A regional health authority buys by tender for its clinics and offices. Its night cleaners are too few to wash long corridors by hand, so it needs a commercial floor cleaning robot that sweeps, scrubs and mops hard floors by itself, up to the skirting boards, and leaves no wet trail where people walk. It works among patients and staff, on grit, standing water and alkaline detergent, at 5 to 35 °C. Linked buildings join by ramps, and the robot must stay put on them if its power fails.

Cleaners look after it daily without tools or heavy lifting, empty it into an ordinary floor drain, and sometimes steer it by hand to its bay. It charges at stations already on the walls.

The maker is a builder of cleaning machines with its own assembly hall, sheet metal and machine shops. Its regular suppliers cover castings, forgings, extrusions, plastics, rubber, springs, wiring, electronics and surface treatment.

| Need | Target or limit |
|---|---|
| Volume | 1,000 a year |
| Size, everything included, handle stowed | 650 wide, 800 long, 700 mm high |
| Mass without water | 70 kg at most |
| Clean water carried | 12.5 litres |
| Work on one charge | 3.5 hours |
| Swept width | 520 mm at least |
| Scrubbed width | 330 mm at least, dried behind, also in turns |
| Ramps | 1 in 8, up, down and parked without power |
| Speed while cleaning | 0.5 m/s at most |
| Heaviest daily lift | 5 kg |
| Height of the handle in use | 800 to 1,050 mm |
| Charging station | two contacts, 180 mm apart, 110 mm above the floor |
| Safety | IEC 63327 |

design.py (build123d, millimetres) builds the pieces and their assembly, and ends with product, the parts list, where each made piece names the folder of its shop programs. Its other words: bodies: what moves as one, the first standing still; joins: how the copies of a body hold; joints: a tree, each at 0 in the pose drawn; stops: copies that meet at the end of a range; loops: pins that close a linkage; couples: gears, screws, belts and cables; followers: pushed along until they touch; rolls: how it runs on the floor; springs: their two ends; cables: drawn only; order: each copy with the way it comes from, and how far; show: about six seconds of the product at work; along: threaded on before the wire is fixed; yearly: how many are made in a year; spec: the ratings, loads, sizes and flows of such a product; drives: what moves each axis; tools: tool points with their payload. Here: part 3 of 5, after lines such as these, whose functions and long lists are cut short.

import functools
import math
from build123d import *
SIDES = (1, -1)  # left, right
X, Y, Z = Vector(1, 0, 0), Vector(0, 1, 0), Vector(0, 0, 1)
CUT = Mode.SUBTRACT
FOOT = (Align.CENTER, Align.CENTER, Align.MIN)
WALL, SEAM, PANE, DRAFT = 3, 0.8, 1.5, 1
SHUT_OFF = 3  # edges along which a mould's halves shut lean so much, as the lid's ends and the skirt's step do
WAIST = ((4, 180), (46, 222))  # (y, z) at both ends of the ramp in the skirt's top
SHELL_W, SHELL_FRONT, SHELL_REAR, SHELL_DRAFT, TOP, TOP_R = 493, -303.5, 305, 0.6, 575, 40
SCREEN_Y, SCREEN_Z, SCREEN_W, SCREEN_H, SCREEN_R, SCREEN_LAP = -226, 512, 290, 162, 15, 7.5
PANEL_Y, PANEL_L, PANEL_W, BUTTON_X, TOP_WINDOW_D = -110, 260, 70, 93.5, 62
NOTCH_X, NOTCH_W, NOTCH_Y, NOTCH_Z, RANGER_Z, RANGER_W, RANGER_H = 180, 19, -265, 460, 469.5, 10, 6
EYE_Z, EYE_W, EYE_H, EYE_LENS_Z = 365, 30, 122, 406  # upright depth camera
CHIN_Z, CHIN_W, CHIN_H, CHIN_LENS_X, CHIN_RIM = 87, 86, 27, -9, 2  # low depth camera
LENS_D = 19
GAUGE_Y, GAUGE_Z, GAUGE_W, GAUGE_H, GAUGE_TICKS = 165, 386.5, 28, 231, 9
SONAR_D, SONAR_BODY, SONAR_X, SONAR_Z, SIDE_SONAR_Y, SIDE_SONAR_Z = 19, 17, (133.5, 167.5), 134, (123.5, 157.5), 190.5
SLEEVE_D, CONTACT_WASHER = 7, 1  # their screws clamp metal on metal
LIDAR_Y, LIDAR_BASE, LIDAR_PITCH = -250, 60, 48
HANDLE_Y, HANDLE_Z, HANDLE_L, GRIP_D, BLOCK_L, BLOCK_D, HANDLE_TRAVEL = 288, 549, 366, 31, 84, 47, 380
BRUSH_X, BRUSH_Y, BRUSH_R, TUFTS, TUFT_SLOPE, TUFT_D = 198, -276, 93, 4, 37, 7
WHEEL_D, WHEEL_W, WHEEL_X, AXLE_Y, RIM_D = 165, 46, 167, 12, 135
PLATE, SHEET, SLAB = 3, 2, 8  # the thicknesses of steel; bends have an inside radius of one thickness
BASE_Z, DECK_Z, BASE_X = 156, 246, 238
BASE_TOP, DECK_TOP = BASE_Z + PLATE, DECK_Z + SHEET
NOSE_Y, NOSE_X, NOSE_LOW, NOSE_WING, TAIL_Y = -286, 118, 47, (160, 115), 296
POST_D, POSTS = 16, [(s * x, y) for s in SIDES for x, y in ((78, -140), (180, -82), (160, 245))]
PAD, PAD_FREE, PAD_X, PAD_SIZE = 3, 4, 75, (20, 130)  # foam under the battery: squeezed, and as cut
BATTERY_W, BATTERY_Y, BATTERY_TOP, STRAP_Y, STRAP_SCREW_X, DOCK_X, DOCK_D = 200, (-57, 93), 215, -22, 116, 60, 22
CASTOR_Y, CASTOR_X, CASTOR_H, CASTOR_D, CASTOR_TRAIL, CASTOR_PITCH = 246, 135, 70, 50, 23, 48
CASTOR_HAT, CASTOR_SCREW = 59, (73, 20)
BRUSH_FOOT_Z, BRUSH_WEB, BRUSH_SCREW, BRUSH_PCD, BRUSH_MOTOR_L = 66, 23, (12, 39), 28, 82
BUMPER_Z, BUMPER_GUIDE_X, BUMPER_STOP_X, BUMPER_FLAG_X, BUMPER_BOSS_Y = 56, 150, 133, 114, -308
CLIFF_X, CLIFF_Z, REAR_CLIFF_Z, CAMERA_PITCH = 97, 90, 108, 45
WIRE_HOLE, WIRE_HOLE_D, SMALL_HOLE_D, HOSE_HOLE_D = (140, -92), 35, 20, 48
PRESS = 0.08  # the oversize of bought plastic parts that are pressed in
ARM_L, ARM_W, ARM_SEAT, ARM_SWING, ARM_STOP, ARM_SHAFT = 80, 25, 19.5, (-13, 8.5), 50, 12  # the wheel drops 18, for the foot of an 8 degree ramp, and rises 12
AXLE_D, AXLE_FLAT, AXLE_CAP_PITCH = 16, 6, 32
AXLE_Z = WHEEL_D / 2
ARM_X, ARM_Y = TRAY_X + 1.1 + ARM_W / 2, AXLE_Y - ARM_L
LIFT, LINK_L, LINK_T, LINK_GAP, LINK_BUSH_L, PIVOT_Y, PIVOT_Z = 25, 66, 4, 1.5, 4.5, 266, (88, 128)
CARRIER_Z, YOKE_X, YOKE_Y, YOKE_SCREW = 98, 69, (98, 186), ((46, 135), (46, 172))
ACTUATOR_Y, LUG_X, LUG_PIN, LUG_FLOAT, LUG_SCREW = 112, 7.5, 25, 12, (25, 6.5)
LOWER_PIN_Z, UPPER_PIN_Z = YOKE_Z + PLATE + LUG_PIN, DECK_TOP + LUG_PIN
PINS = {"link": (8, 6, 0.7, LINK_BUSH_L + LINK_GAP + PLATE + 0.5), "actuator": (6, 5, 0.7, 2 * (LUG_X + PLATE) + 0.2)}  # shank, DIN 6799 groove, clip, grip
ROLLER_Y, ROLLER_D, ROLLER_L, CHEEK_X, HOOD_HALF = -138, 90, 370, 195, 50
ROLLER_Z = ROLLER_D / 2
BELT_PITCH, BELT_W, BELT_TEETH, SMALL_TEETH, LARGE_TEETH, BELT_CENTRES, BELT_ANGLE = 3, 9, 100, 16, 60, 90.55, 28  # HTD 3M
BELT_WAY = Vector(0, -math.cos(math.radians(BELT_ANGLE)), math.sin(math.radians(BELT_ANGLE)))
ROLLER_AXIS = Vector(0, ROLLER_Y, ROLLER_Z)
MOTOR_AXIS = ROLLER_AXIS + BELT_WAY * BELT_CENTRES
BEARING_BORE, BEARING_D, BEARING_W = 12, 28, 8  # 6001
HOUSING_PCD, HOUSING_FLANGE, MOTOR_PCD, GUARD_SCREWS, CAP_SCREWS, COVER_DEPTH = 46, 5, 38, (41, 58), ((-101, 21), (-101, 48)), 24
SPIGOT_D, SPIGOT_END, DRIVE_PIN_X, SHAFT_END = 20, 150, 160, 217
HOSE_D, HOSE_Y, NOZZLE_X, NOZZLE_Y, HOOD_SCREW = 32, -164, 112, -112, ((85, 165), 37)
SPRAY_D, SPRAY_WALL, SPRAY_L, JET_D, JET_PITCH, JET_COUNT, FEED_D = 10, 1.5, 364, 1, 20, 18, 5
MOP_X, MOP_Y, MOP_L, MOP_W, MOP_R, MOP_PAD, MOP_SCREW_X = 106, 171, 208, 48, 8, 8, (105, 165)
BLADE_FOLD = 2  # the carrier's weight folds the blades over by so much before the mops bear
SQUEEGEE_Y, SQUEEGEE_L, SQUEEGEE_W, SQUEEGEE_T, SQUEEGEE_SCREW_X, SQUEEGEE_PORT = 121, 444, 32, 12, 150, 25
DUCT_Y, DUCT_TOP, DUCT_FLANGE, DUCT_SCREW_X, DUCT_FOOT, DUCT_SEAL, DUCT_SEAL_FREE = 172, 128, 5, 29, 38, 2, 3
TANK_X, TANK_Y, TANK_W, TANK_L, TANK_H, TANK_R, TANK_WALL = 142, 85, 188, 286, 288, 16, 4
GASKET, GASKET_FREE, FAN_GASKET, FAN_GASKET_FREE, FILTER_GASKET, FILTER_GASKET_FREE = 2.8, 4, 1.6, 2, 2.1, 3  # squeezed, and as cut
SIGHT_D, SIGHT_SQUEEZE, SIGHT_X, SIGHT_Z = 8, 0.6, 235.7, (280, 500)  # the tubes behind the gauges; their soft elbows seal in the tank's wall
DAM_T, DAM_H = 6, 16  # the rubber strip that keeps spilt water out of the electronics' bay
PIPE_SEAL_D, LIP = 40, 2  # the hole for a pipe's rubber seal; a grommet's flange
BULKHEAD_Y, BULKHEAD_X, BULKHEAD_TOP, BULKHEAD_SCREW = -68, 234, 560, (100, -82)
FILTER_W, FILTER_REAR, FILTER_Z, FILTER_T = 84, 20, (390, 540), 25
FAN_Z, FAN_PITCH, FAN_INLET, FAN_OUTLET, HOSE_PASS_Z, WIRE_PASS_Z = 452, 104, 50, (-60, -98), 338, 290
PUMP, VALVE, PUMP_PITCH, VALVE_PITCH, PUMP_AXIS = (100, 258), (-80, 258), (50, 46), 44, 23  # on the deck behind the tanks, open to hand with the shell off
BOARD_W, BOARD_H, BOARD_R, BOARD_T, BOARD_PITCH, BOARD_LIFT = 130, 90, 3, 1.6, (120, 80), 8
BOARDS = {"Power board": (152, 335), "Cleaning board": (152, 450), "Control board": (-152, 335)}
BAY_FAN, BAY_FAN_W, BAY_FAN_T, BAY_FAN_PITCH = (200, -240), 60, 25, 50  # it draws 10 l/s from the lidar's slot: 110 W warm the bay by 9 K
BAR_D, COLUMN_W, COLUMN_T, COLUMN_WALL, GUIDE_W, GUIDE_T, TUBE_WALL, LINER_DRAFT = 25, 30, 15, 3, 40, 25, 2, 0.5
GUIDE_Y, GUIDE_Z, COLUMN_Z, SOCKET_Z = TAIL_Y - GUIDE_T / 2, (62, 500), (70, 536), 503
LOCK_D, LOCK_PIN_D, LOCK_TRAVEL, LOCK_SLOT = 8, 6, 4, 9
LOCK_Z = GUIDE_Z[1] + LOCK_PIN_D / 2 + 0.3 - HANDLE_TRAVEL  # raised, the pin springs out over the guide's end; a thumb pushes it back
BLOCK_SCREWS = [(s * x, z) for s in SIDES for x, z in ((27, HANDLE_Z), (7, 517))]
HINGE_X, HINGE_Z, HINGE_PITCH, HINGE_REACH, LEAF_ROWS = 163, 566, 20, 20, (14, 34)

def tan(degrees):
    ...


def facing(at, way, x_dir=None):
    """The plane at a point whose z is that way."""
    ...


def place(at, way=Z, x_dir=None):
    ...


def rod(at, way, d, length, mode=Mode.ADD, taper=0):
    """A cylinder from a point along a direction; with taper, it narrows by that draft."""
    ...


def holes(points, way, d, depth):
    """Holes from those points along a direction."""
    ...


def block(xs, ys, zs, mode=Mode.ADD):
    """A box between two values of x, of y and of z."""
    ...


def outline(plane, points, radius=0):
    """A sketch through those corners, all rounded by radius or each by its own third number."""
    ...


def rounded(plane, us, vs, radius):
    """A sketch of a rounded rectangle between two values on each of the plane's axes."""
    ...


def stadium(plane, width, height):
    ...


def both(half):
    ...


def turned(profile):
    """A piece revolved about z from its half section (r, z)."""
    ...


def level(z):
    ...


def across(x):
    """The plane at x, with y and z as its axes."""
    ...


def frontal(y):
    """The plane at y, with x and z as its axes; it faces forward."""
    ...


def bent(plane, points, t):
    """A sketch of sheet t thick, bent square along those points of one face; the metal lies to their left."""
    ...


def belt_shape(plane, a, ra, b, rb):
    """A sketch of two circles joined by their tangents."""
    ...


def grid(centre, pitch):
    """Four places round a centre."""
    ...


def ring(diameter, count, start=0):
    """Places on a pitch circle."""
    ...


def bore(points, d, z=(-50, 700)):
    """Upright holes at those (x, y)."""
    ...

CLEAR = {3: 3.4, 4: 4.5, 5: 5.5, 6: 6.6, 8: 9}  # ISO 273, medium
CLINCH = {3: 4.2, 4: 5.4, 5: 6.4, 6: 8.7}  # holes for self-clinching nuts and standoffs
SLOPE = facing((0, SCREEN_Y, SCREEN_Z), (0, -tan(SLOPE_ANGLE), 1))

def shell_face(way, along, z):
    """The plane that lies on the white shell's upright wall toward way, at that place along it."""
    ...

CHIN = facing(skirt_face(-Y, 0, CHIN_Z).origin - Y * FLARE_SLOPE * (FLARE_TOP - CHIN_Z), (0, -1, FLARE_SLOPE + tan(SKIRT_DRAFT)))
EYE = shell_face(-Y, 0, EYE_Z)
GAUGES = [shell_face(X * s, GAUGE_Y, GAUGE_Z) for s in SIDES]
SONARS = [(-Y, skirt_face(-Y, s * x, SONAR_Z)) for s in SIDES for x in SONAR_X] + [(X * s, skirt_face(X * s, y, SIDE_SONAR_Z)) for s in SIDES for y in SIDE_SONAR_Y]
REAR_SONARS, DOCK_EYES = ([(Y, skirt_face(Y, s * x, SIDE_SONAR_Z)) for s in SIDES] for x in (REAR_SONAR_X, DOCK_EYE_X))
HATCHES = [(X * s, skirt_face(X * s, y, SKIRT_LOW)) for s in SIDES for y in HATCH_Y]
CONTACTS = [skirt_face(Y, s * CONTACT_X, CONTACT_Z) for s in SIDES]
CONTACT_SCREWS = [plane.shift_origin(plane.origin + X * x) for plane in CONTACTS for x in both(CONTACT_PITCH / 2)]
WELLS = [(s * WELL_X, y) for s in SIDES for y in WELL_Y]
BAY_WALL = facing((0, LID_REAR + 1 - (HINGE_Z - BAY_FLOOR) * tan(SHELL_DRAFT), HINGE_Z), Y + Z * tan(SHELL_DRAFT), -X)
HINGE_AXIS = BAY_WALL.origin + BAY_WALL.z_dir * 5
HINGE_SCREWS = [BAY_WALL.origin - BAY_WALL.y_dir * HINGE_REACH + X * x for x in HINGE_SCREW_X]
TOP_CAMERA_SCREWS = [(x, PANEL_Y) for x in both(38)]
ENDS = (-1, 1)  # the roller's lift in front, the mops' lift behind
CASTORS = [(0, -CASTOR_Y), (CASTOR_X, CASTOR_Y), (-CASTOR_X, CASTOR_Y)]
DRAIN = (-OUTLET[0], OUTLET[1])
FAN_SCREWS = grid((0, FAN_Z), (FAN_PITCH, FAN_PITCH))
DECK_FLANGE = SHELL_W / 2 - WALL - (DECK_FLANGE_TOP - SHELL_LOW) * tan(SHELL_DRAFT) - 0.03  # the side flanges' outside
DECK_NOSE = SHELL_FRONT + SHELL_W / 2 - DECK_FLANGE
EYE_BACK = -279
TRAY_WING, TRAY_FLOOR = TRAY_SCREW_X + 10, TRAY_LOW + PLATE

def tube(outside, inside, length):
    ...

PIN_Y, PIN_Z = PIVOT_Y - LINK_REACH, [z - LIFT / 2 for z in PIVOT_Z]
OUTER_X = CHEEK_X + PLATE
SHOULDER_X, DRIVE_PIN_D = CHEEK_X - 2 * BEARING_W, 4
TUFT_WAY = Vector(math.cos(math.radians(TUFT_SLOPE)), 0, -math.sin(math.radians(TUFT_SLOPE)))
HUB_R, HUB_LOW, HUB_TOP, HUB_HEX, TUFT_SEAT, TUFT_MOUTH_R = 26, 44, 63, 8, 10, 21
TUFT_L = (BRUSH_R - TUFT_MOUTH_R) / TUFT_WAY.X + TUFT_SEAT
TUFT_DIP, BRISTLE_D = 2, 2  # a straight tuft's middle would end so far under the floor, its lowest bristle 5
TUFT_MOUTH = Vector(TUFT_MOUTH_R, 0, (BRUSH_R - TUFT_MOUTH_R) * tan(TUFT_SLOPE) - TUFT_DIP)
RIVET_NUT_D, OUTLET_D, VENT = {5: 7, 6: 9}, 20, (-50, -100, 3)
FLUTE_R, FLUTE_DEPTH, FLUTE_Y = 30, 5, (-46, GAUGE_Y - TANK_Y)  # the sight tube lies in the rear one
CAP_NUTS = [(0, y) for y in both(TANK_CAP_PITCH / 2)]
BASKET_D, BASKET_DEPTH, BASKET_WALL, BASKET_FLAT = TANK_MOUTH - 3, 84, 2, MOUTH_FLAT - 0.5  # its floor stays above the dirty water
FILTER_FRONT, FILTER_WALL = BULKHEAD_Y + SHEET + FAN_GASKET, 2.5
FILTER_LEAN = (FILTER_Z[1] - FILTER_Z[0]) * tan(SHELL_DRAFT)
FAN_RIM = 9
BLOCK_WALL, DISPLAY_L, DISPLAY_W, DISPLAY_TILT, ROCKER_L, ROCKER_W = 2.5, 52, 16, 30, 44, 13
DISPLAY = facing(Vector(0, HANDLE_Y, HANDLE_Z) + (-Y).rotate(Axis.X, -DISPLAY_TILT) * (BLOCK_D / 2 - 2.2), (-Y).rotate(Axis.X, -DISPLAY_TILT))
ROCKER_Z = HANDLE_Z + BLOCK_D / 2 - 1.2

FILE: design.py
def block_body(way, inset=0):
    """The front (way -1) or rear (1) half of the handle's centre block as one solid; with inset, the room inside it."""
    r, half = BLOCK_D / 2 - inset, BLOCK_L / 2 - inset
    depth = (GUIDE_Y + way * COLUMN_T / 2 - HANDLE_Y) * way + 10 - inset
    parting = facing((0, HANDLE_Y, 0), Y * way, -X * way)
    with BuildPart() as body:
        revolve(outline(facing((0, HANDLE_Y, HANDLE_Z), Z), [(-half - 1, 0), (half + 1, 0), (half + 1, r, 6 - inset), (-half - 1, r, 6 - inset)]), Axis((0, HANDLE_Y, HANDLE_Z), X))
        extrude(rounded(parting, both(half), (SOCKET_Z, TOP + 20), 1), r + 1, taper=DRAFT, mode=Mode.INTERSECT)
        if way < 0:
            split(bisect_by=DISPLAY.offset(-inset), keep=Keep.BOTTOM)
        with BuildPart():  # the column's socket
            stub = extrude(rounded(parting, both(COLUMN_W / 2 + 7 - inset), (SOCKET_Z + inset, HANDLE_Z - 4), 5 - inset), depth, taper=DRAFT)
            if inset:
                fillet(stub.faces().sort_by(Axis((0, 0, 0), Y * way))[-1].edges(), inset / 2)
        if inset:
            ends = body.faces().filter_by(lambda f: abs(f.center().X) > half - 0.5)
            fillet([e for e in ends.edges() if abs(e.center().Y - HANDLE_Y) > 1], inset / 2)
    return body.part


def column_notch(way):
    """Where the column comes in through the socket's floor."""
    half, depth = COLUMN_W / 2 + 0.2, (GUIDE_Y - HANDLE_Y) * way + COLUMN_T / 2
    wide = half + depth * tan(SHUT_OFF)
    with BuildPart() as notch:
        extrude(outline(level(SOCKET_Z - 3), [(-wide, HANDLE_Y), (wide, HANDLE_Y), (half, HANDLE_Y + way * depth), (-half, HANDLE_Y + way * depth)]), BLOCK_WALL + 4)
    return notch.part


def block_half(way):
    with BuildPart() as half:
        add(block_body(way))
        add(block_body(way, BLOCK_WALL), mode=CUT)
        with BuildPart(mode=Mode.PRIVATE) as bosses:
            for x, z in BLOCK_SCREWS:
                rod((x, HANDLE_Y, z), Y * way, 8.5 if way < 0 else 11, BLOCK_D / 2, taper=-DRAFT)
            add(block_body(way, 1), mode=Mode.INTERSECT)
        add(bosses.part)
        rod((-BLOCK_L, HANDLE_Y, HANDLE_Z), X, BAR_D, 2 * BLOCK_L, CUT)
        block(both(COLUMN_W / 2 + 0.2), (GUIDE_Y - COLUMN_T / 2, GUIDE_Y + COLUMN_T / 2), (SOCKET_Z, COLUMN_Z[1]), CUT)
        add(column_notch(way), mode=CUT)
        block(both(ROCKER_L / 2 - 3), (HANDLE_Y - 3, HANDLE_Y + 3), (HANDLE_Z + BAR_D / 2, TOP + 5), CUT)
        extrude(rounded(facing(Y * HANDLE_Y, Y * way, -X * way), both(ROCKER_L / 2 + 0.5), (ROCKER_Z - 0.05, TOP + 5), 0.3), ROCKER_W, taper=SHELL_DRAFT, mode=CUT)
        if way < 0:  # the display's lead
            rod(DISPLAY.origin + Y * 4, -Y, 4, 8, CUT, -DRAFT)
        for x, z in BLOCK_SCREWS:
            if way < 0:
                rod((x, HANDLE_Y, z), -Y, 3.4, 19.5, CUT, SHELL_DRAFT)
            else:
                rod((x, HANDLE_Y, z), Y, CLEAR[4] + 0.3, BLOCK_D / 2, CUT, SHELL_DRAFT)
                rod((x, block_screw_y(z), z), Y, 7.8, BLOCK_D / 2, CUT, -DRAFT)
    return half.part


def block_screw_y(z):
    """Where a screw's head seats in the rear half."""
    return HANDLE_Y + (19 if z > COLUMN_Z[1] else 6)


def make_handle_front():
    return block_half(-1)


def make_handle_rear():
    return block_half(1)


def make_handle_grip():
    """z runs outward from the centre block."""
    r, length, seat = GRIP_D / 2, (HANDLE_L - BLOCK_L) / 2, BAR_D / 2 - 0.35
    with BuildPart() as grip:
        add(turned([(seat, 0), (r + 3.5, 0), (r + 3.5, 3), (r, 12), (r, length - 2), (r - 2, length), (0, length), (0, length - 3), (seat, length - 3)]))
        with BuildPart(mode=Mode.PRIVATE) as seam:  # the slanting line along it
            with Locations(Location((0, 0, length / 2), (0, 10, 0))):
                Box(0.9, 2 * GRIP_D, length - 35)
            rod((0, 0, 0), Z, GRIP_D - 0.8, length, CUT)
        add(seam.part, mode=CUT)
    return grip.part


# ---------------------------------------------------------------- standard parts

HEADS = {"ISO7380": {3: (5.7, 1.65, 2), 4: (7.6, 2.2, 2.5), 5: (9.5, 2.75, 3), 6: (10.5, 3.3, 4)},  # diameter, height, key
         "ISO4762": {4: (7, 4, 3), 5: (8.5, 5, 4), 6: (10, 6, 5)}, "TAPPING": {2.9: (5.5, 2.4, 2), 3.9: (7.4, 3.2, 2.5)}}
CLIPS = {5: (11, 0.7), 6: (12, 0.7), 10: (20, 1.2)}  # DIN 6799: outside, thickness


def socket(z, key, depth):
    with BuildSketch(level(z)) as hexagon:
        RegularPolygon(key / 2, 6, major_radius=False)
    extrude(hexagon.sketch, -depth, mode=CUT)

@functools.cache
def make_screw(name):
    """A screw by its name, such as ISO7380 M4x8."""
    kind, size = name.split()
    d, length = (float(v) for v in size.lstrip("M").split("x"))
    head, high, key = HEADS[kind][d]
    crown = [(head / 2, high), (0, high)] if kind == "ISO4762" else [(head / 2, 0.15 * high), (0.42 * head, 0.55 * high), (0.27 * head, high), (0, high)]
    tip = [(0.1 * d, -length), (d / 2, 0.8 * d - length)] if kind == "TAPPING" else [(0.38 * d, -length), (d / 2, 0.12 * d - length)]
    with BuildPart() as screw:
        add(turned([(0, -length), *tip, (d / 2, 0), (head / 2, 0), *crown]))
        socket(high, key, 0.6 * high)
    return screw.part


FLANGED_L = 8


def make_flanged_screw():
    """ISO 7380-2 M4."""
    with BuildPart() as screw:
        add(make_screw(f"ISO7380 M4x{FLANGED_L}"))
        add(tube(9.4, 4, 0.8))
    return screw.part


def make_set_screw(d, length):
    with BuildPart() as screw:
        rod((0, 0, 0), -Z, d, length)
        socket(0, d / 2, length / 3)
    return screw.part


def make_shoulder_screw(d, shoulder):
    """ISO 7379 with an M5 thread; its head lies above z = 0."""
    with BuildPart() as screw:
        add(turned([(0, -shoulder - 9.5), (2.5, -shoulder - 9.5), (2.5, -shoulder), (d / 2, -shoulder), (d / 2, 0), (5, 0), (5, 4.5), (0, 4.5)]))
        socket(4.5, 3, 2.5)
    return screw.part


THUMB_L, BUMPER_SHOULDER = 10, NOSE_Y + PLATE - BUMPER_BOSS_Y


def make_thumb_screw():
    """DIN 464 M5."""
    return turned([(0, -THUMB_L), (2.5, -THUMB_L), (2.5, 0), (5, 0), (5, 7.5), (9.5, 7.5), (10, 8), (10, 11), (9.5, 11.5), (0, 11.5)])


def make_nut(d, key, high):
    with BuildPart() as nut:
        with BuildSketch():
            RegularPolygon(key / 2, 6, major_radius=False)
            Circle(d / 2, mode=CUT)
        extrude(amount=high)
    return nut.part


def make_clinch_nut(d):
    """Its body stands on z = 0 and its shank lies in the sheet."""
    body, high = {4: (7.9, 2), 5: (8.7, 2), 6: (11, 4)}[d]
    return turned([(d / 2, -0.9), (CLINCH[d] / 2, -0.9), (CLINCH[d] / 2, 0), (body / 2, 0), (body / 2, high), (d / 2, high)])


def make_clip(groove):
    outside, t = CLIPS[groove]
    with BuildPart() as clip:
        add(tube(outside, groove, t))
        extrude(outline(Plane.XY, [(0, -0.3 * groove), (outside, -0.9 * groove), (outside, 0.9 * groove), (0, 0.3 * groove)]), t, mode=CUT)
    return clip.part


def make_dowel(d, length):
    return turned([(0, 0), (0.4 * d, 0), (d / 2, 0.1 * d), (d / 2, length - 0.1 * d), (0.4 * d, length), (0, length)])


def make_bush(bore_d, outside, length, flange, thick):
    """A flanged plastic bush; its flange lies under z = 0."""
    r = bore_d / 2 + 0.04
    return turned([(r, -thick), (flange / 2, -thick), (flange / 2, 0), ((outside + PRESS) / 2, 0), ((outside + PRESS) / 2, length), (r, length)])


def make_insert(d=5, length=10):
    return turned([(d / 2, -length), (d / 2 + 0.5, -length), (d / 2 + 0.5, 0), (d / 2, 0)])


def make_standoff(high):
    """M3, male and female."""
    with BuildPart() as spacer:
        add(make_nut(3, 5.5, high))
        rod((0, 0, -4), Z, 3, 4 + high - 6)
    return spacer.part


BUFFER_STUD = 6


def make_buffer(high):
    return turned([(0, -BUFFER_STUD), (2, -BUFFER_STUD), (2, 0), (7.5, 0), (7.5, high - 2), (5.5, high), (0, high)])


def make_rivet_nut(d):
    r = RIVET_NUT_D[d] / 2
    return turned([(d / 2, 0), (r, 0), (r, 16), (0, 16), (0, 14), (d / 2, 14)])


FLOAT_D = 16
GROMMET_SIZES = {WIRE_HOLE_D: (28, 39), SMALL_HOLE_D: (15, 22), HOSE_HOLE_D: (42, 54), PIPE_SEAL_D: (30, 48)}  # by the hole: bore, outside; as seals they are squeezed 20%


def make_grommet(hole, t):
    r, inside, outside = (d / 2 for d in (hole, *GROMMET_SIZES[hole]))
    return turned([(inside, -LIP), (outside, -LIP), (outside, 0), (r, 0), (r, t), (outside, t), (outside, t + LIP), (inside, t + LIP)])


def make_switch_seal():
    """It is pushed in from outside; the switch then swells it behind the wall."""
    r, inside = SMALL_HOLE_D / 2, GROMMET_SIZES[SMALL_HOLE_D][0] / 2
    return turned([(inside, -LIP), (r + 3, -LIP), (r + 3, 0), (r, 0), (r, TANK_WALL), (r + 1, TANK_WALL), (r - 1, TANK_WALL + 3), (inside, TANK_WALL + 3)])


# ---------------------------------------------------------------- bought units: drives

HUB_FACE = WHEEL_X - WHEEL_W / 2 - ARM_X  # z runs outward from the middle of the arm


def make_hub_stator():
    z = HUB_FACE
    with BuildPart() as stator:
        add(turned([(0, -ARM_W / 2), (AXLE_D / 2, -ARM_W / 2), (AXLE_D / 2, ARM_W / 2), (12.5, ARM_W / 2), (12.5, z + 26), (40, z + 26), (40, z + 9), (58, z + 9), (58, z + 37), (40, z + 37), (40, z + 30), (7.5, z + 32), (7.5, z + 42), (0, z + 42)]))
        block(both(AXLE_D), (-AXLE_D, -AXLE_FLAT), both(ARM_W / 2), CUT)
    return stator.part


def make_hub_brake():
    """Its springs press the armature on the rotor's inner face; the coil draws it 0.3 off."""
    z = HUB_FACE
    return turned([(12.5, z + 10.3), (38, z + 10.3), (38, z + 14), (39.5, z + 14), (39.5, z + 26), (12.5, z + 26)])


def make_hub_rotor():
    z, end, r = HUB_FACE, HUB_FACE + WHEEL_W, RIM_D / 2
    with BuildPart() as rotor:
        add(turned([(12.55, z), (r, z), (r, end - 2), (r - 8, end - 2), (24, end), (0, end), (0, z + 42.3), (7.55, z + 42.3), (7.55, z + 34), (20, z + 34), (20, z + 40), (58.7, z + 40), (58.7, z + 5), (38, z + 5), (38, z + 10), (12.55, z + 10)]))
        holes([(u, v, end) for u, v in ring(RIM_D - 9, 8)], -Z, 5, 3.5)
    return rotor.part


def make_tyre():
    z, end, r = HUB_FACE, HUB_FACE + WHEEL_W, WHEEL_D / 2
    grooves = [p for g in (z + 14, end - 16) for p in ((r, g), (r - 2, g), (r - 2, g + 2), (r, g + 2))]
    return turned([(RIM_D / 2, z), (r, z, 7), *grooves, (r, end, 7), (RIM_D / 2, end)])


CASTOR_AXLE = Vector(0, CASTOR_TRAIL, CASTOR_D / 2)


def make_castor_plate():
    with BuildPart() as plate:
        extrude(rounded(level(CASTOR_H), both(30), both(30), 5), -2)
        bore(grid((0, 0), (CASTOR_PITCH, CASTOR_PITCH)), 6.2)
        add(turned([(0, CASTOR_H - 14), (5.5, CASTOR_H - 14), (5.5, CASTOR_H - 12.2), (4, CASTOR_H - 12.2), (4, CASTOR_H - 5.8), (18, CASTOR_H - 5.8), (15, CASTOR_H - 2), (0, CASTOR_H - 2)]))
    return plate.part


def make_castor_fork():
    crown = CASTOR_H - 10
    with BuildPart() as fork:
        extrude(bent(Plane.XZ, [(14.5, 0), (14.5, crown), (-14.5, crown), (-14.5, 0)], 2), 50, both=True)
        extrude(outline(Plane.YZ, [(-20, crown), (-20, crown - 8), (CASTOR_TRAIL + 2, 12, 7), (CASTOR_TRAIL + 10, 22, 7), (20, crown)]), 20, both=True, mode=Mode.INTERSECT)
        rod((0, 0, crown), Z, 40, 4)
        bore([(0, 0)], 8.2)
        rod(CASTOR_AXLE - X * 18, X, 6, 36)
    return fork.part


def make_castor_wheel():
    r = CASTOR_D / 2
    return turned([(3.1, -12.3), (7.5, -12.3), (7.5, -4), (17, -4), (17, -10), (r, -10, 3), (r, 10, 3), (17, 10), (17, 4), (7.5, 4), (7.5, 12.3), (3.1, 12.3)])


BRUSH_MOTOR_Z = BRUSH_FOOT_Z + PLATE


def make_brush_motor():
    z = BRUSH_MOTOR_Z
    with BuildPart() as case:
        add(turned([(5.55, z - 2), (9, z - 2), (9, z), (18, z), (18, z + 30), (17.5, z + 30), (17.5, z + BRUSH_MOTOR_L), (0, z + BRUSH_MOTOR_L), (0, z + 12.2), (5.55, z + 12.2)]))
        bore(ring(BRUSH_PCD, 4, 45), 3, (z, z + 7))
    return case.part


def make_brush_shaft():
    with BuildPart() as shaft:
        rod(Z * HUB_TOP, Z, 11, BRUSH_MOTOR_Z + 12 - HUB_TOP)
        with BuildSketch(level(HUB_TOP)):
            RegularPolygon(HUB_HEX / 2 - 0.05, 6, major_radius=False)
        extrude(amount=HUB_LOW - HUB_TOP + 0.3)
        rod(Z * HUB_LOW, Z, 4, 12, CUT)
    return shaft.part


def make_tuft():
    """As it stands in the hub, along x: the floor bends the bristles' ends flat."""
    ferrule = facing(TUFT_MOUTH - TUFT_WAY * TUFT_SEAT, TUFT_WAY, Y)
    with BuildPart() as tuft:
        rod(ferrule.origin, TUFT_WAY, TUFT_D + PRESS, TUFT_SEAT + 4)
        for u, v in [(0, 0), *ring(2, 6, 15)]:
            root, tip = ferrule.from_local_coords((2.3 * u, 2.3 * v, TUFT_SEAT + 2)), ferrule.from_local_coords((4.5 * u, 2.5 * v, TUFT_L))
            knee = root + (tip - root) * (root.Z - BRISTLE_D / 2) / (root.Z - tip.Z)
            flat = Vector(tip.X - root.X, tip.Y - root.Y).normalized() * ((tip - knee).length + 0.5)
            with BuildLine() as way:
                FilletPolyline(root, knee, knee + flat, radius=3)
            with BuildSketch(facing(root, tip - root)):
                Circle(BRISTLE_D / 2)
            sweep(path=way.line)
    return tuft.part


MOTOR_D, MOTOR_L, MOTOR_SHAFT, MOTOR_FLAT = 57, 100, 6, 2.5


def make_roller_motor():
    """Its face lies on z = 0 and its shaft points up."""
    r, seat = MOTOR_D / 2, MOTOR_SHAFT / 2 + 0.05
    with BuildPart() as case:
        add(turned([(seat, 0), (r, 0), (r, 2 - MOTOR_L), (r - 2, -MOTOR_L), (0, -MOTOR_L), (0, -85.2), (13, -85.2), (13, -11.8), (seat, -11.8)]))
        bore(ring(MOTOR_PCD, 4, 45), 4, (-8, 0))
    return case.part


def make_roller_motor_rotor():
    with BuildPart() as rotor:
        add(turned([(0, -85), (12.6, -85), (12.6, -12), (MOTOR_SHAFT / 2, -12), (MOTOR_SHAFT / 2, 23), (0, 23)]))
        block((MOTOR_FLAT, MOTOR_SHAFT), both(MOTOR_SHAFT), (3, 23), CUT)
    return rotor.part


PULLEY_HUB, PULLEY_FLANGE, PULLEY_FACE, PULLEY_X = 7.5, 1.2, 10.3, OUTER_X + 1
BELT_BACK, BELT_LAND, BELT_TOOTH = 0.8, 0.38, ((0.35, 1.15), (0.65, 0.94), (0.88, 0.55), (1.0, 0))
BELT_R = [n * BELT_PITCH / (2 * math.pi) for n in (LARGE_TEETH, SMALL_TEETH)]
BELT_LEAN = math.asin((BELT_R[0] - BELT_R[1]) / BELT_CENTRES)
BELT_RUN = BELT_CENTRES * math.cos(BELT_LEAN)
PULLEY_TURNS = [math.degrees(math.pi / 2 - BELT_LEAN + s / r) for s, r in zip((BELT_PITCH / 2, (BELT_RUN - BELT_PITCH / 2) % BELT_PITCH), BELT_R)]
SET_WAY = X.rotate(Axis.Z, 180 + BELT_ANGLE + PULLEY_TURNS[0])  # where the large pulley's screw stands, on the right shaft
SET_SEAT_AT = SET_WAY * BEARING_BORE / 2 + Z * (PULLEY_X + PULLEY_HUB / 2)


def make_pulley(teeth, bore_d, hub, screw):
    r = teeth * BELT_PITCH / (2 * math.pi) - BELT_LAND
    with BuildPart() as pulley:
        rod((0, 0, 0), Z, hub, PULLEY_HUB)
        for z in (PULLEY_HUB, PULLEY_HUB + PULLEY_FLANGE + PULLEY_FACE):
            rod(Z * z, Z, 2 * r + 4, PULLEY_FLANGE)
        with BuildSketch(level(PULLEY_HUB + PULLEY_FLANGE)):
            Circle(r)
            with PolarLocations(r, teeth):
                Rectangle(2.56, 2, mode=CUT)
        extrude(amount=PULLEY_FACE)
        bore([(0, 0)], bore_d)
        rod(Z * PULLEY_HUB / 2, X, screw, hub, CUT)
    return pulley.part


def belt_point(s, h):
    """s along the loop from the top of the large pulley, h outside the pitch line."""
    (r1, r2), a = BELT_R, BELT_LEAN
    wrap = r2 * (math.pi - 2 * a)
    if s < BELT_RUN:
        return (r1 + h) * math.sin(a) + s * math.cos(a), (r1 + h) * math.cos(a) - s * math.sin(a)
    if s < BELT_RUN + wrap:
        t = math.pi / 2 - a - (s - BELT_RUN) / r2
        return BELT_CENTRES + (r2 + h) * math.cos(t), (r2 + h) * math.sin(t)
    s -= BELT_RUN + wrap
    if s < BELT_RUN:
        return BELT_CENTRES + (r2 + h) * math.sin(a) - s * math.cos(a), -(r2 + h) * math.cos(a) - s * math.sin(a)
    t = a - math.pi / 2 - (s - BELT_RUN) / r1
    return (r1 + h) * math.cos(t), (r1 + h) * math.sin(t)


def make_belt():
    half = [(u, -BELT_LAND - depth) for u, depth in BELT_TOOTH[::3]]
    teeth = [belt_point((k + 0.5) * BELT_PITCH + u, h) for k in range(BELT_TEETH) for u, h in [(-u, h) for u, h in half[::-1]] + half]
    with BuildPart() as belt:
        extrude(belt_shape(Plane.XY, (0, 0), BELT_R[0] + BELT_BACK, (BELT_CENTRES, 0), BELT_R[1] + BELT_BACK), BELT_W / 2, both=True)
        extrude(outline(Plane.XY, teeth), BELT_W, both=True, mode=CUT)
    return belt.part


CORE_D, BRISTLE_ROWS = 50, 8


def make_roller_brush():
    """A core with V-shaped rows of bristles, which work the dirt toward the port; z runs along it from its middle."""
    half = ROLLER_L / 2
    with BuildPart() as roller:
        rod(-Z * half, Z, CORE_D, ROLLER_L)
        for k in range(BRISTLE_ROWS):
            row = outline(Plane.XY, [(CORE_D / 2 - 2, -2), (ROLLER_Z - 0.15, -3.5), (ROLLER_Z - 0.15, 3.5), (CORE_D / 2 - 2, 2)]).face().rotate(Axis.Z, 360 * k / BRISTLE_ROWS)
            wing = Solid.extrude_linear_with_rotation(row, (0, 0, 0), Z * (half - 2), 45)
            add([wing, wing.mirror(Plane.XY)])
        for s in SIDES:
            rod(Z * s * half, -Z * s, 40, half - SHOULDER_X + 4, CUT)
            rod(Z * s * half, -Z * s, SPIGOT_D + 0.2, half - SPIGOT_END + 0.2, CUT)
            block(both(16), both(DRIVE_PIN_D / 2 + 0.1), (s * (DRIVE_PIN_X - 3), s * half), CUT)
    return roller.part


ROD_D, EYE_T, ACTUATOR_TOP = 14, 2 * LUG_X - 0.4, DECK_Z - 5


def make_actuator_case():
    with BuildPart() as case:
        rod(Z * (BASE_TOP + 4), Z, 22, 45)
        extrude(rounded(level(ACTUATOR_TOP), (-14, 48), both(14.5), 12), -38)
        rod((32, 0, BASE_TOP + 6), Z, 27, 42)
        extrude(outline(Plane.YZ, [(-8, ACTUATOR_TOP), (8, ACTUATOR_TOP), (8, UPPER_PIN_Z + 8, 7.9), (-8, UPPER_PIN_Z + 8, 7.9)]), EYE_T / 2, both=True)
        rod((-10, 0, UPPER_PIN_Z), X, PINS["actuator"][0] + 0.05, 20, CUT)
        rod(Z * BASE_TOP, Z, ROD_D + 0.1, 45 + LIFT + 0.2, CUT)
    return case.part


def make_actuator_rod():
    with BuildPart() as ram:
        rod(Z * (LOWER_PIN_Z - 7), Z, ROD_D, BASE_TOP + 45 - LOWER_PIN_Z + 7)
        rod((-10, 0, LOWER_PIN_Z), X, PINS["actuator"][0] + 0.05, 20, CUT)
    return ram.part


WALL_ROLLER_SHOULDER = 10


def make_wall_roller():
    return turned([(3.1, 0.2), (7, 0.2), (7, 1), (25, 1, 2), (25, 9, 2), (7, 9), (7, WALL_ROLLER_SHOULDER - 0.2), (3.1, WALL_ROLLER_SHOULDER - 0.2)])


# ---------------------------------------------------------------- bought units: air and water

FAN_FACE, FAN_FLANGE, FAN_SPOUT_Z = BULKHEAD_Y - FAN_GASKET, 7, FAN_Z - 72


def make_fan():
    with BuildPart() as fan:
        extrude(rounded(frontal(FAN_FACE), both(FAN_PITCH / 2 + FAN_RIM), [FAN_Z + z for z in both(FAN_PITCH / 2 + FAN_RIM)], FAN_RIM), FAN_FLANGE)
        rod((0, FAN_FACE - 3, FAN_Z), -Y, 130, 50)
        rod((0, FAN_FACE - 53, FAN_Z), -Y, 88, 50)
        rod((*FAN_OUTLET, FAN_SPOUT_Z - 14), Z, HOSE_D, FAN_Z - FAN_SPOUT_Z + 14)
        rod((0, FAN_FACE, FAN_Z), -Y, FAN_INLET, 12, CUT)
        rod((0, FAN_FACE - 9, FAN_Z), -Y, 122, 38, CUT)
        rod((*FAN_OUTLET, FAN_SPOUT_Z - 14), Z, HOSE_D - 5, FAN_Z - FAN_SPOUT_Z, CUT)
        holes([(x, FAN_FACE, z) for x, z in FAN_SCREWS], -Y, 4, FAN_FLANGE)
        holes([(u, FAN_FACE - 103, FAN_Z + v) for u, v in ring(60, 10)], Y, 10, 3)
    return fan.part


def make_silencer():
    top = FAN_SPOUT_Z - DECK_TOP
    return turned([(HOSE_D / 2, 0), (22, 0), (22, top - 24), (18.5, top - 16), (18.5, top), (HOSE_D / 2, top)])


CASSETTE_X, CASSETTE_H = FILTER_W / 2 - FILTER_WALL - FILTER_LEAN - 1.6, FILTER_Z[1] - FILTER_Z[0] - FILTER_WALL - 8.4


def cassette_layer(t, recesses):
    with BuildPart() as layer:
        block(both(CASSETTE_X), (0, t), (0, CASSETTE_H))
        for ys in recesses:
            block(both(CASSETTE_X - 6), ys, (6, CASSETTE_H - 6), CUT)
    return layer.part


def make_hepa_filter():
    return cassette_layer(FILTER_T, [(0, 3), (FILTER_T - 3, FILTER_T)])


def make_filter_gasket():
    return cassette_layer(FILTER_GASKET_FREE, [(0, FILTER_GASKET_FREE)])


TANK_SIDE = TANK_W / 2 - TANK_X  # the dirty tank's inner wall
TAIL_DROP, SPOUT_END, UNION_X, DIVERTER_BOX = 36, -28, -41, (22, 45)


def make_tank_spout():
    """z is the product's x; it ends just short of the basket's window."""
    r, inner = HOSE_D / 2, BASKET_FLAT + 2 - TANK_X
    return turned([(r - 2.5, inner), (r, inner), (r, TANK_SIDE), (r + 6, TANK_SIDE), (r + 6, TANK_SIDE + 3), (r, TANK_SIDE + 3), (r, SPOUT_END), (r - 2.5, SPOUT_END)])


def make_diverter():
    """It gives all the suction to the roller (the tail below) or to the squeegee (the one behind)."""
    reach = DUCT_Y - TANK_Y
    with BuildPart() as valve:
        rod(X * UNION_X, X, HOSE_D + 12, -UNION_X)
        rod(-X * DIVERTER_BOX[0], X, HOSE_D + 14, 2 * DIVERTER_BOX[0])
        extrude(rounded(across(DIVERTER_BOX[0]), both(26), (-24, 30), 6), DIVERTER_BOX[1] - DIVERTER_BOX[0])
        for d, mode in ((HOSE_D, Mode.ADD), (HOSE_D - 5, CUT)):
            with BuildLine(Plane.YZ) as way:
                FilletPolyline((reach, -TAIL_DROP), (reach, 0), (8, 0), radius=20)
            with BuildSketch(level(-TAIL_DROP)):
                with Locations((0, reach)):
                    Circle(d / 2)
            sweep(path=way.line, mode=mode)
            rod(-Z * 8, -Z, d, TAIL_DROP - 8, mode)
        rod(X * UNION_X, X, HOSE_D, SPOUT_END - UNION_X, CUT)
        rod(X * UNION_X, X, HOSE_D - 3.5, 16 - UNION_X, CUT)
    return valve.part


def make_float_valve():
    """The air comes in above the full tank's water, through three windows of demister mesh; the ball rises to the seat if the switch fails."""
    x, wall = TANK_SIDE - 40, TANK_SIDE - TANK_WALL - LIP
    with BuildPart() as valve:
        rod((x, 0, 22), -Z, 56, 92)
        rod((x, 0, 20), -Z, 52, 88, CUT)
        for turn in (90, 180, 270):
            with Locations(Location((x, 0, -5), (0, 0, turn))):
                Box(30, 28, 46, align=(Align.MIN, Align.CENTER, Align.CENTER), mode=CUT)
        bore([(x + u, v) for u, v in ring(40, 4, 45)], 6, (-71, -67))
        rod((x, 0, 20), -Z, HOSE_D + 2, 38)
        rod(X * x, X, HOSE_D, -x - FILTER_W / 2 + 7)
        rod(X * wall, -X, HOSE_D + 12, 3)
        rod((x, 0, 16), -Z, HOSE_D - 3, 40, CUT)
        rod(X * x, X, HOSE_D - 5, 70, CUT)
        with Locations((x, 0, -51)):
            Sphere(17.5)
    return valve.part


def make_sight_tube():
    """Its two elbows point toward -x, into the tank."""
    low, high = SIGHT_Z
    reach = SIGHT_X - TANK_X - TANK_W / 2 + FLUTE_DEPTH + TANK_WALL + 1
    with BuildPart() as sight:
        rod(Z * low, Z, SIGHT_D, high - low)
        for z in SIGHT_Z:
            block(both(4.2), both(5), (z - 5, z + 5))
            rod(Z * z, -X, SIGHT_D + SIGHT_SQUEEZE, reach)
        rod(Z * (low - 3), Z, SIGHT_D - 2.5, high - low + 6, CUT)
        holes([Z * z for z in SIGHT_Z], -X, 4, reach)
    return sight.part


def make_float_switch():
    """z points into the tank."""
    return turned([(0, -10), (6, -10), (6, -4), (11, -4), (11, 0), (FLOAT_D / 2, 0), (FLOAT_D / 2, 12), (4, 12), (4, 18), (7.5, 18), (7.5, 48), (0, 48)])


def make_tank_outlet(barb):
    """z points into the tank, where it carries its strainer."""
    r = OUTLET_D / 2
    return turned([(barb / 2 - 1.5, -24), (barb / 2 - 0.9, -24), (barb / 2, -21), (barb / 2, -5), (14, -5), (14, 0), (r, 0), (r, TANK_WALL + 2), (barb / 2 - 1.5, TANK_WALL + 2)])


DRAIN_BARB, DRAIN_BALL_Z, DRAIN_TAIL_Z, DRAIN_ELBOW, DRAIN_TAIL_L = 19, BASE_Z - 36, BASE_Z - 68, 24, 32
DRAIN_THREAD, DRAIN_NUT_H, DRAIN_THREAD_L, DRAIN_CUFF, DRAIN_HOSE_L, DRAIN_SEAL_Z = 20.8, 5, 16, 18, 108, 64  # G1/2


def make_drain_valve():
    """Its swivel elbow lays the hose along the inside of the rear right hatch."""
    low, r, top = DRAIN_TAIL_Z - 11, DRAIN_THREAD / 2, BASE_TOP + DRAIN_THREAD_L
    with BuildPart() as valve:
        add(turned([(0, low), (11, low), (11, DRAIN_BALL_Z - 16), (14, DRAIN_BALL_Z - 16), (14, BASE_Z), (r, BASE_Z), (r, top), (0, top)]))
        for d, mode in ((DRAIN_BARB, Mode.ADD), (12, CUT)):
            with BuildLine(level(DRAIN_TAIL_Z)) as way:
                FilletPolyline((0, 0), (-DRAIN_ELBOW, 0), (-DRAIN_ELBOW, DRAIN_TAIL_L), radius=11)
            with BuildSketch(facing(Z * DRAIN_TAIL_Z, X)):
                Circle(d / 2)
            sweep(path=way.line, mode=mode)
        rod(Z * (low + 3), Z, 13, top - low, CUT)
        rod((11.5, 0, DRAIN_BALL_Z), -X, 18.1, 30, CUT)
    return valve.part


def make_drain_hose():
    """Stowed, with its folds pushed together; it draws out to reach a floor drain. z runs from its cuff."""
    r = DRAIN_BARB / 2
    folds = [(r + 3.5 - 2 * (k % 2), z) for k, z in enumerate(range(DRAIN_CUFF + 2, DRAIN_HOSE_L - 8, 3))]
    return turned([(r - 0.5, 0), (r + 3, 0), (r + 3, DRAIN_CUFF), *folds, (r + 3, DRAIN_HOSE_L - 8), (r + 3, DRAIN_HOSE_L), (r - 0.5, DRAIN_HOSE_L)])


def make_drain_pipe():
    """It stands on the cock; its funnel leads the tank's tail into the seal as the deck comes down."""
    r, z = DRAIN_THREAD / 2, DRAIN_SEAL_Z
    return turned([(r, 0), (13, 0), (13, z - 8), (16, z - 5), (16, z + 12), (14.5, z + 12), (r, z + 7.5), (r, z + 6), (13, z + 6), (13, z), (r, z)])


def make_drain_plug():
    """The valve's plug and lever, shut."""
    with BuildPart() as plug:
        rod((11.4, 0, DRAIN_BALL_Z), -X, 18, 29)
        block((-21, -17.5), both(18), (DRAIN_BALL_Z - 5, DRAIN_BALL_Z + 5))
        rod((0, -10, DRAIN_BALL_Z), Y, 11, 20, CUT)
    return plug.part


def flanged_box(pitch, size, high):
    """A unit on a 2 mm foot plate with four holes, or two where one pitch is 0."""
    with BuildPart() as unit:
        extrude(rounded(Plane.XY, both(max(pitch[0] / 2 + 5, size[0] / 2)), both(max(pitch[1] / 2 + 5, size[1] / 2)), 3), 2)
        extrude(rounded(Plane.XY, both(size[0] / 2), both(size[1] / 2), 2.5), high)
        bore(sorted(set(grid((0, 0), pitch))), CLEAR[4])
    return unit.part


PUMP_PORT, VALVE_PORT, BARB = 48, 26, 6


def make_pump():
    z = PUMP_AXIS
    with BuildPart() as pump:
        add(flanged_box(PUMP_PITCH, (60, 34), 8))
        rod((-35, 0, z), X, 36, 70)
        block((8, 36), both(19), (2, z + 19))
        rod((-PUMP_PORT, 0, z), X, BARB, 2 * PUMP_PORT)
        rod((-PUMP_PORT, 0, z), X, BARB - 2, 2 * PUMP_PORT, CUT)
    return pump.part


def make_water_valve():
    """One inlet on +x, two outlets on -x."""
    z = PUMP_AXIS
    with BuildPart() as valve:
        add(flanged_box((0, VALVE_PITCH), (28, 26), z + 8))
        rod((0, 0, z + 8), Z, 24, 28)
        for y, way in ((0, X), (BARB, -X), (-BARB, -X)):
            rod((0, y, z), way, BARB, VALVE_PORT)
            rod((0, y, z), way, BARB - 2, VALVE_PORT, CUT)
        rod((0, -BARB - 2, z), Y, BARB, 2 * BARB + 4, CUT)
    return valve.part


FEED_TOP, FEED_THREAD = 27, 14


def make_feed_tail():
    """It stands on the spray bar, whose top is z = 0."""
    r = FEED_D / 2
    return turned([(2, -SPRAY_WALL), (r, -SPRAY_WALL), (r, 0), (4, 0), (4, FEED_THREAD), (BARB / 2, FEED_THREAD), (BARB / 2, FEED_TOP), (2, FEED_TOP)])


def make_bar_plug():
    r = (SPRAY_D + PRESS) / 2 - SPRAY_WALL
    return turned([(0, -7), (r - 0.5, -7), (r, -6), (r, 0), (SPRAY_D / 2, 0), (SPRAY_D / 2, 1.5), (0, 1.5)])


# ---------------------------------------------------------------- bought units: electrics and sensors

DOCK_TOP = 20


def make_battery_socket():
    """. It hangs in the strap, whose underside is z = 0; the battery plugs in as it is raised."""
    r = DOCK_D / 2
    return turned([(0, -14), (r - 2, -14), (r - 1, -13), (r - 1, -2), (r + 3, -2), (r + 3, 0), (r, 0), (r, DOCK_TOP), (0, DOCK_TOP)])


def make_battery():
    with BuildPart() as pack:
        extrude(rounded(level(TRAY_FLOOR + PAD), both(BATTERY_W / 2), BATTERY_Y, 6), BATTERY_TOP - TRAY_FLOOR - PAD)
        chamfer(pack.edges().group_by(Axis.Z)[-1] + pack.edges().group_by(Axis.Z)[0], 2.5)
        for d, depth in ((DOCK_D + 8, 2.5), (DOCK_D - 1.8, 14.2)):
            rod((DOCK_X, STRAP_Y, BATTERY_TOP), -Z, d, depth, CUT)
    return pack.part


def finned(pitch, size, high):
    with BuildPart() as unit:
        add(flanged_box(pitch, size, high))
        for k in range(int(size[0] // 10) - 1):
            x = (k - (size[0] // 10 - 2) / 2) * 10
            block((x - 3, x + 3), both(size[1]), (high - 6, high), CUT)
    return unit.part


COMPUTER_SIZE, WHEEL_DRIVER_SIZE, ROLLER_DRIVER_SIZE, CONTACTOR_SIZE = (110, 84), (130, 90), (76, 60), (36, 38)


def make_bay_fan():
    with BuildPart() as fan:
        extrude(rounded(Plane.XY, both(BAY_FAN_W / 2), both(BAY_FAN_W / 2), 4), BAY_FAN_T)
        bore([(0, 0)], BAY_FAN_W - 3)
        rod(Z * 2, Z, 26, BAY_FAN_T - 2)
        with Locations(Z * (BAY_FAN_T - 1)), PolarLocations(20, 4, 45):
            Box(19, 3, 2)
        for turn in range(7):
            with Locations(Location((0, 0, 11), (0, 0, turn * 360 / 7)) * Location((19.5, 0, 0), (50, 0, 0))):
                Box(16, 14, 1)
        bore(grid((0, 0), (BAY_FAN_PITCH, BAY_FAN_PITCH)), CLEAR[4])
    return fan.part


PANEL_SIZE = (235, 143)  # a 10.1 inch panel with its frame


def make_screen():
    with BuildPart() as screen:
        extrude(rounded(Plane.XY, both(SCREEN_W / 2), both(SCREEN_H / 2), SCREEN_R), PANE)
        extrude(rounded(Plane.XY, both(PANEL_SIZE[0] / 2), both(PANEL_SIZE[1] / 2), 2), -8)
    return screen.part


CAMERA_L, CAMERA_W, CAMERA_T = 90, 20, 15


def make_depth_camera():
    with BuildPart() as camera:
        extrude(stadium(Plane.XY, CAMERA_L, CAMERA_W), CAMERA_T)
        holes([(x, 0, CAMERA_T) for x in (-35, -9, 12, 35)], -Z, 10, 1)
        bore([(x, 0) for x in both(CAMERA_PITCH / 2)], 3, (0, 6))
    return camera.part


def make_lens():
    r = LENS_D / 2
    return turned([(0, 0), (r, 0), (r, PANE), (r - 3, PANE), (r - 4.5, 0.5), (3, 0.5), (0, 1.2)])


def make_top_camera():
    with BuildPart() as camera:
        extrude(rounded(Plane.XY, both(44), both(14), 3), -2)
        rod((0, 0, 0), Z, 16, 8)
        bore([(x, 0) for x, _ in TOP_CAMERA_SCREWS], CLEAR[3])
    return camera.part


def make_ranger():
    with BuildPart() as sensor:
        extrude(rounded(Plane.XY, both(RANGER_W / 2), both(RANGER_H / 2), 1.5), WALL + 0.2)
        block(both(9), (-7, 4), (-5, 0))
    return sensor.part


SONAR_L = 18


def make_sonar():
    return turned([(0, -SONAR_L), (SONAR_BODY / 2 - 1, -SONAR_L), (SONAR_BODY / 2, 1 - SONAR_L), (SONAR_BODY / 2, 0.2), (SONAR_D / 2, 0.2), (SONAR_D / 2, 0.8), (SONAR_BODY / 2, 1.2), (0, 1.2)])


def make_lidar():
    with BuildPart() as lidar:
        extrude(rounded(Plane.XY, both(LIDAR_BASE / 2), both(LIDAR_BASE / 2), 7), 4)
        add(turned([(0, 4), (25, 4), (25, 17), (23.5, 18), (22, 34), (23, 35), (23, 44, 3), (0, 44)]))
        bore(grid((0, 0), (LIDAR_PITCH, LIDAR_PITCH)), CLEAR[3])
    return lidar.part


def make_slot_sensor():
    """. It stands on z = 0 round its screw."""
    with BuildPart() as sensor:
        block(both(8), (-17, 4), (0, 7))
        for s in SIDES:
            block((s * 2.5, s * 8), (-17, -6), (7, 15))
        bore([(0, 0)], 3)
    return sensor.part


def make_cliff_sensor():
    with BuildPart() as sensor:
        block(both(9), (-14, 6), (0, 12))
        holes([(x, -14, 6) for x in both(4)], Y, 5, 1)
        bore([(0, 0)], 3, (0, 7))
    return sensor.part


def make_light_strip(length):
    with BuildPart() as strip:
        block(both(length / 2), both(4), (0, 1))
        with GridLocations(25, 0, int(length // 25), 1):
            Box(5, 5, 2, align=FOOT)
    return strip.part


STOP_TRAVEL = 4


def make_stop_body():
    return turned([(0, -30), (7.8, -30), (7.8, -10), (8, -10), (8, 0), (11.5, 0), (11.5, 1), (9, 1), (9, 12), (0, 12)])


def make_stop_head():
    low = 1 + STOP_TRAVEL
    return turned([(9.1, low), (11, low), (11, low + 4), (13.5, low + 8), (13.5, low + 15, 2.5), (8, low + 15), (7.5, low + 14.4), (0, low + 14.4), (0, 12 + STOP_TRAVEL), (9.1, 12 + STOP_TRAVEL)])


def make_power_button():
    return turned([(0, -28), (10, -28), (10, -14), (11, -14), (11, 0), (14, 0), (14, 1), (12, 2.5), (10, 2.5), (10, 1.5), (9.5, 1.5), (9.5, 4, 1), (0, 4)])


def make_rocker():
    with BuildPart() as rocker:
        extrude(rounded(Plane.XY, both(ROCKER_L / 2), both(ROCKER_W / 2), 3), 5)
        fillet(rocker.edges().group_by(Axis.Z)[-1], 1.5)
        block(both(ROCKER_L / 2 - 3), both(3), (-6, 0))
    return rocker.part

def make_display():
    with BuildPart() as display:
        extrude(rounded(Plane.XY, both(DISPLAY_L / 2), both(DISPLAY_W / 2), 5), 1.6)
        extrude(rounded(level(1.2), both(DISPLAY_L / 2 - 1.5), both(DISPLAY_W / 2 - 1.5), 3.5), 1, mode=CUT)  # the glass lies within a rim
    return display.part


HINGE_W, KNUCKLE_D = 36, 8


def make_hinge_fixed():
    """. It lies on the recess's wall, z = 0, with its knuckle 5 above."""
    with BuildPart() as leaf:
        block(both(HINGE_W / 2), (-HINGE_REACH - 7, -6), (0, 2))
        for s in SIDES:
            block((s * 6.1, s * HINGE_W / 2), (-8, -2), (0, 6))
            rod((s * 6.1, 0, 5), X * s, KNUCKLE_D, HINGE_W / 2 - 6.1)
        rod((-7, 0, 5), X, 4, 14)
        bore([(x, -HINGE_REACH) for x in both(HINGE_PITCH / 2)], CLEAR[4])
    return leaf.part


def make_hinge_moving():
    """. Its knuckle lies on the x axis."""
    with BuildPart() as leaf:
        block(both(HINGE_W / 2), (-LEAF_ROWS[1] - 6, -8), (-4, -2))
        block(both(6), (-8, 0), (-4, -2))
        rod((-6, 0, 0), X, KNUCKLE_D - 0.1, 12)
        rod((-6, 0, 0), X, 4, 12, CUT)
        bore([(x, -row) for x in both(HINGE_PITCH / 2) for row in LEAF_ROWS], CLEAR[3])
    return leaf.part


LOCK_REST = GUIDE_W / 2 - TUBE_WALL  # stowed, the pin slides on the guide's wall


def make_lock_body():
    """. z runs outward from the column's middle."""
    r, end = LOCK_D / 2 + 0.03, LOCK_REST - 1
    return turned([(0, 3), (r - 0.5, 3), (r, 3.5), (r, end), (LOCK_PIN_D / 2 + 0.03, end), (LOCK_PIN_D / 2 + 0.03, 4.5), (0, 4.5)])


def make_lock_pin():
    r = LOCK_PIN_D / 2
    return turned([(0, 5), (r, 5), (r, LOCK_REST, 0.8), (0, LOCK_REST)])


# ---------------------------------------------------------------- where each copy stands

def up(points, z, way=Z):
    return [place((x, y, z), way) for x, y in points]


def on_x(points, x, way):
    return [place((x, y, z), way) for y, z in points]


def on_y(points, y, way):
    return [place((x, y, z), way) for x, z in points]


def spun(degrees):
    return Location((0, 0, 0), (0, 0, degrees))


HERE, LIDAR_STANDOFF = [Location()], WAIST[0][1] - WALL - BASE_TOP
TURNS = {-1: spun(180), 1: Location()}  # what is drawn for the rear serves in front, turned round
AXLES = [place((s * ARM_X, AXLE_Y, AXLE_Z), X * s, Y * s) for s in SIDES]
BRUSHES = [Location((s * BRUSH_X, BRUSH_Y, 0)) for s in SIDES]
CASTOR_PLACES = up(CASTORS, 0)
ACTUATORS = [Location((0, e * ACTUATOR_Y, 0)) for e in ENDS]
TANKS = [Location((s * TANK_X, TANK_Y, DECK_TOP)) for s in SIDES]
CAP_SEATS = [(s * TANK_X + x, TANK_Y + y) for s in SIDES for x, y in CAP_NUTS]
ROLLER_ENDS = [place(ROLLER_AXIS, X * s) for s in SIDES]
BEARINGS = [end * Pos(0, 0, SHOULDER_X + k * BEARING_W) for end in ROLLER_ENDS for k in (0, 1)]
PULLEYS = [place(axis - X * PULLEY_X, -X, BELT_WAY) * spun(turn) for axis, turn in zip((ROLLER_AXIS, MOTOR_AXIS), PULLEY_TURNS)]
MOPS = [Location((s * MOP_X, MOP_Y, BLADE_FOLD)) * TURNS[s] for s in SIDES]
BLADE_Y = {e: SQUEEGEE_Y + e * SQUEEGEE_W / 2 for e in ENDS}
LOCK = place((0, GUIDE_Y, LOCK_Z), X)
DRAIN_CUFF_AT = Vector(DRAIN[0] - DRAIN_ELBOW, DRAIN[1] + DRAIN_TAIL_L - DRAIN_CUFF, DRAIN_TAIL_Z)
REAR_CLIFFS = [place((s * (CASTOR_X + CASTOR_HAT), PIVOT_Y, REAR_CLIFF_Z), X * s, Y * s) for s in SIDES]
FLANGE_INSIDE = {0: -DECK_NOSE - SHEET, 1: DECK_FLANGE - SHEET}  # of the deck: in front, at the sides
STOP_BUTTON = Location((-BUTTON_X, PANEL_Y, TOP - 1))
YOKE_SCREWS = [(s * x, e * y) for e in ENDS for s in SIDES for x, y in YOKE_SCREW]
LINKS = [(e, s, k) for e in ENDS for s in SIDES for k in (0, 1)]  # lift, side, lower or upper


def link_ends(e, s, k):
    """A link's middle plane at its pivot on the frame and at its pin on the yoke, each with the way to its plate."""
    x = s * (YOKE_X - PLATE / 2 + e * (PLATE / 2 + LINK_GAP + LINK_T / 2))
    return (Vector(x, e * PIVOT_Y, PIVOT_Z[k]), X * e * s), (Vector(x, e * PIN_Y, PIN_Z[k]), -X * e * s)


LINK_EYES, LINK_HEAD = [end for link in LINKS for end in link_ends(*link)], LINK_BUSH_L - LINK_T / 2 + 0.1
ACTUATOR_PINS = [Vector(LUG_X + PLATE + 0.1, e * ACTUATOR_Y, z) for z in (LOWER_PIN_Z, UPPER_PIN_Z) for e in ENDS]
BOARD_PLACES = {name: place((x, BULKHEAD_Y - BOARD_LIFT, z), -Y) for name, (x, z) in BOARDS.items()}

AT = {
    # skin
    "Upper shell": HERE, "Lid": HERE, "Control panel": HERE, "Skirt": HERE, "Waist diffuser": HERE, "Bumper": HERE,
    "Hatch": [plane.location for _, plane in HATCHES], "Skirt screw": up(WELLS, BASE_TOP + WALL),
    "Upright window": [EYE.offset(-PANE).location], "Low window": [CHIN.offset(-PANE).location], "Low bezel": [CHIN.offset(-PANE).location],
    "Top window": up([(0, PANEL_Y)], TOP - PANE), "Gauge": [g.offset(-PANE).location for g in GAUGES],
    "Lens": [EYE.location * Pos(0, EYE_LENS_Z - EYE_Z, -PANE), CHIN.location * Pos(CHIN_LENS_X, 0, -PANE), Pos(0, PANEL_Y, TOP - PANE)],
    "Screen": [SLOPE.offset(-PANE).location], "Range sensor": on_y([(s * NOTCH_X, RANGER_Z) for s in SIDES], NOTCH_Y + WALL + 0.25, -Y),
    "Ultrasonic head": [place(plane.origin, way) for way, plane in SONARS + REAR_SONARS], "Dock receiver": [place(plane.origin, way) for way, plane in DOCK_EYES], "Lidar": up([(0, LIDAR_Y)], WAIST[0][1]),
    "Depth camera": [place((0, NOSE_Y, CHIN_Z), -Y), place((0, EYE_BACK, EYE_Z), -Y, Z)], "Top camera": up([(0, PANEL_Y)], TOP - WALL - 8),
    "Stop button": [STOP_BUTTON], "Stop button head": [STOP_BUTTON], "Stop button nut": up([(-BUTTON_X, PANEL_Y)], TOP - WALL, -Z),
    "Power button": up([(BUTTON_X, PANEL_Y)], TOP), "Power button nut": up([(BUTTON_X, PANEL_Y)], TOP - WALL, -Z),
    "Charging plate": [plane.location for plane in CONTACTS],
    **{name: [place(p.offset(-depth).origin, -p.z_dir) for p in CONTACT_SCREWS] for name, depth in (("Contact sleeve", 0), ("Contact washer", WALL), ("Contact nut", WALL + CONTACT_WASHER))},
    "Gauge light": [place(p.offset(-WALL).origin, -p.z_dir, p.y_dir) for p in (shell_face(X * s, GAUGE_Y + GAUGE_W / 2 + 2, GAUGE_Z) for s in SIDES)],
    "Waist light": [Pos(s * 112, -208, BASE_TOP) for s in SIDES] + [place((s * 216.5, 20, BASE_TOP), Z, Y) for s in SIDES],
    "Hinge": [BAY_WALL.location * Pos(x, 0, 0) for x in both(HINGE_X)], "Hinge leaf": [Pos(HINGE_AXIS + X * s * HINGE_X) for s in SIDES],
    "Hinge nut": [place(at - BAY_WALL.z_dir * WALL, -BAY_WALL.z_dir) for at in HINGE_SCREWS],
    # frame
    "Base plate": HERE, "Upper deck": HERE, "Bulkhead": HERE, "Left tray wall": HERE, "Right tray wall": HERE, "Tray floor": HERE, "Battery strap": HERE, "Camera bracket": HERE,
    "Battery pad": up([(x, sum(BATTERY_Y) / 2) for x in both(PAD_X)], TRAY_FLOOR), "Bulkhead seal": [frontal(BULKHEAD_Y + SHEET + DAM_T).location * Pos(0, DECK_TOP, 0)],
    "Battery": HERE, "Battery socket": up([(DOCK_X, STRAP_Y)], BATTERY_TOP), "Socket nut": up([(DOCK_X, STRAP_Y)], BATTERY_TOP + SHEET), "Bulkhead grommet": on_y([(0, WIRE_PASS_Z)], BULKHEAD_Y, Y),
    "Post": up(POSTS, BASE_TOP), "Castor bracket": [at * TURNS[-1 if y > 0 else 1] for at, (_, y) in zip(CASTOR_PLACES, CASTORS)],
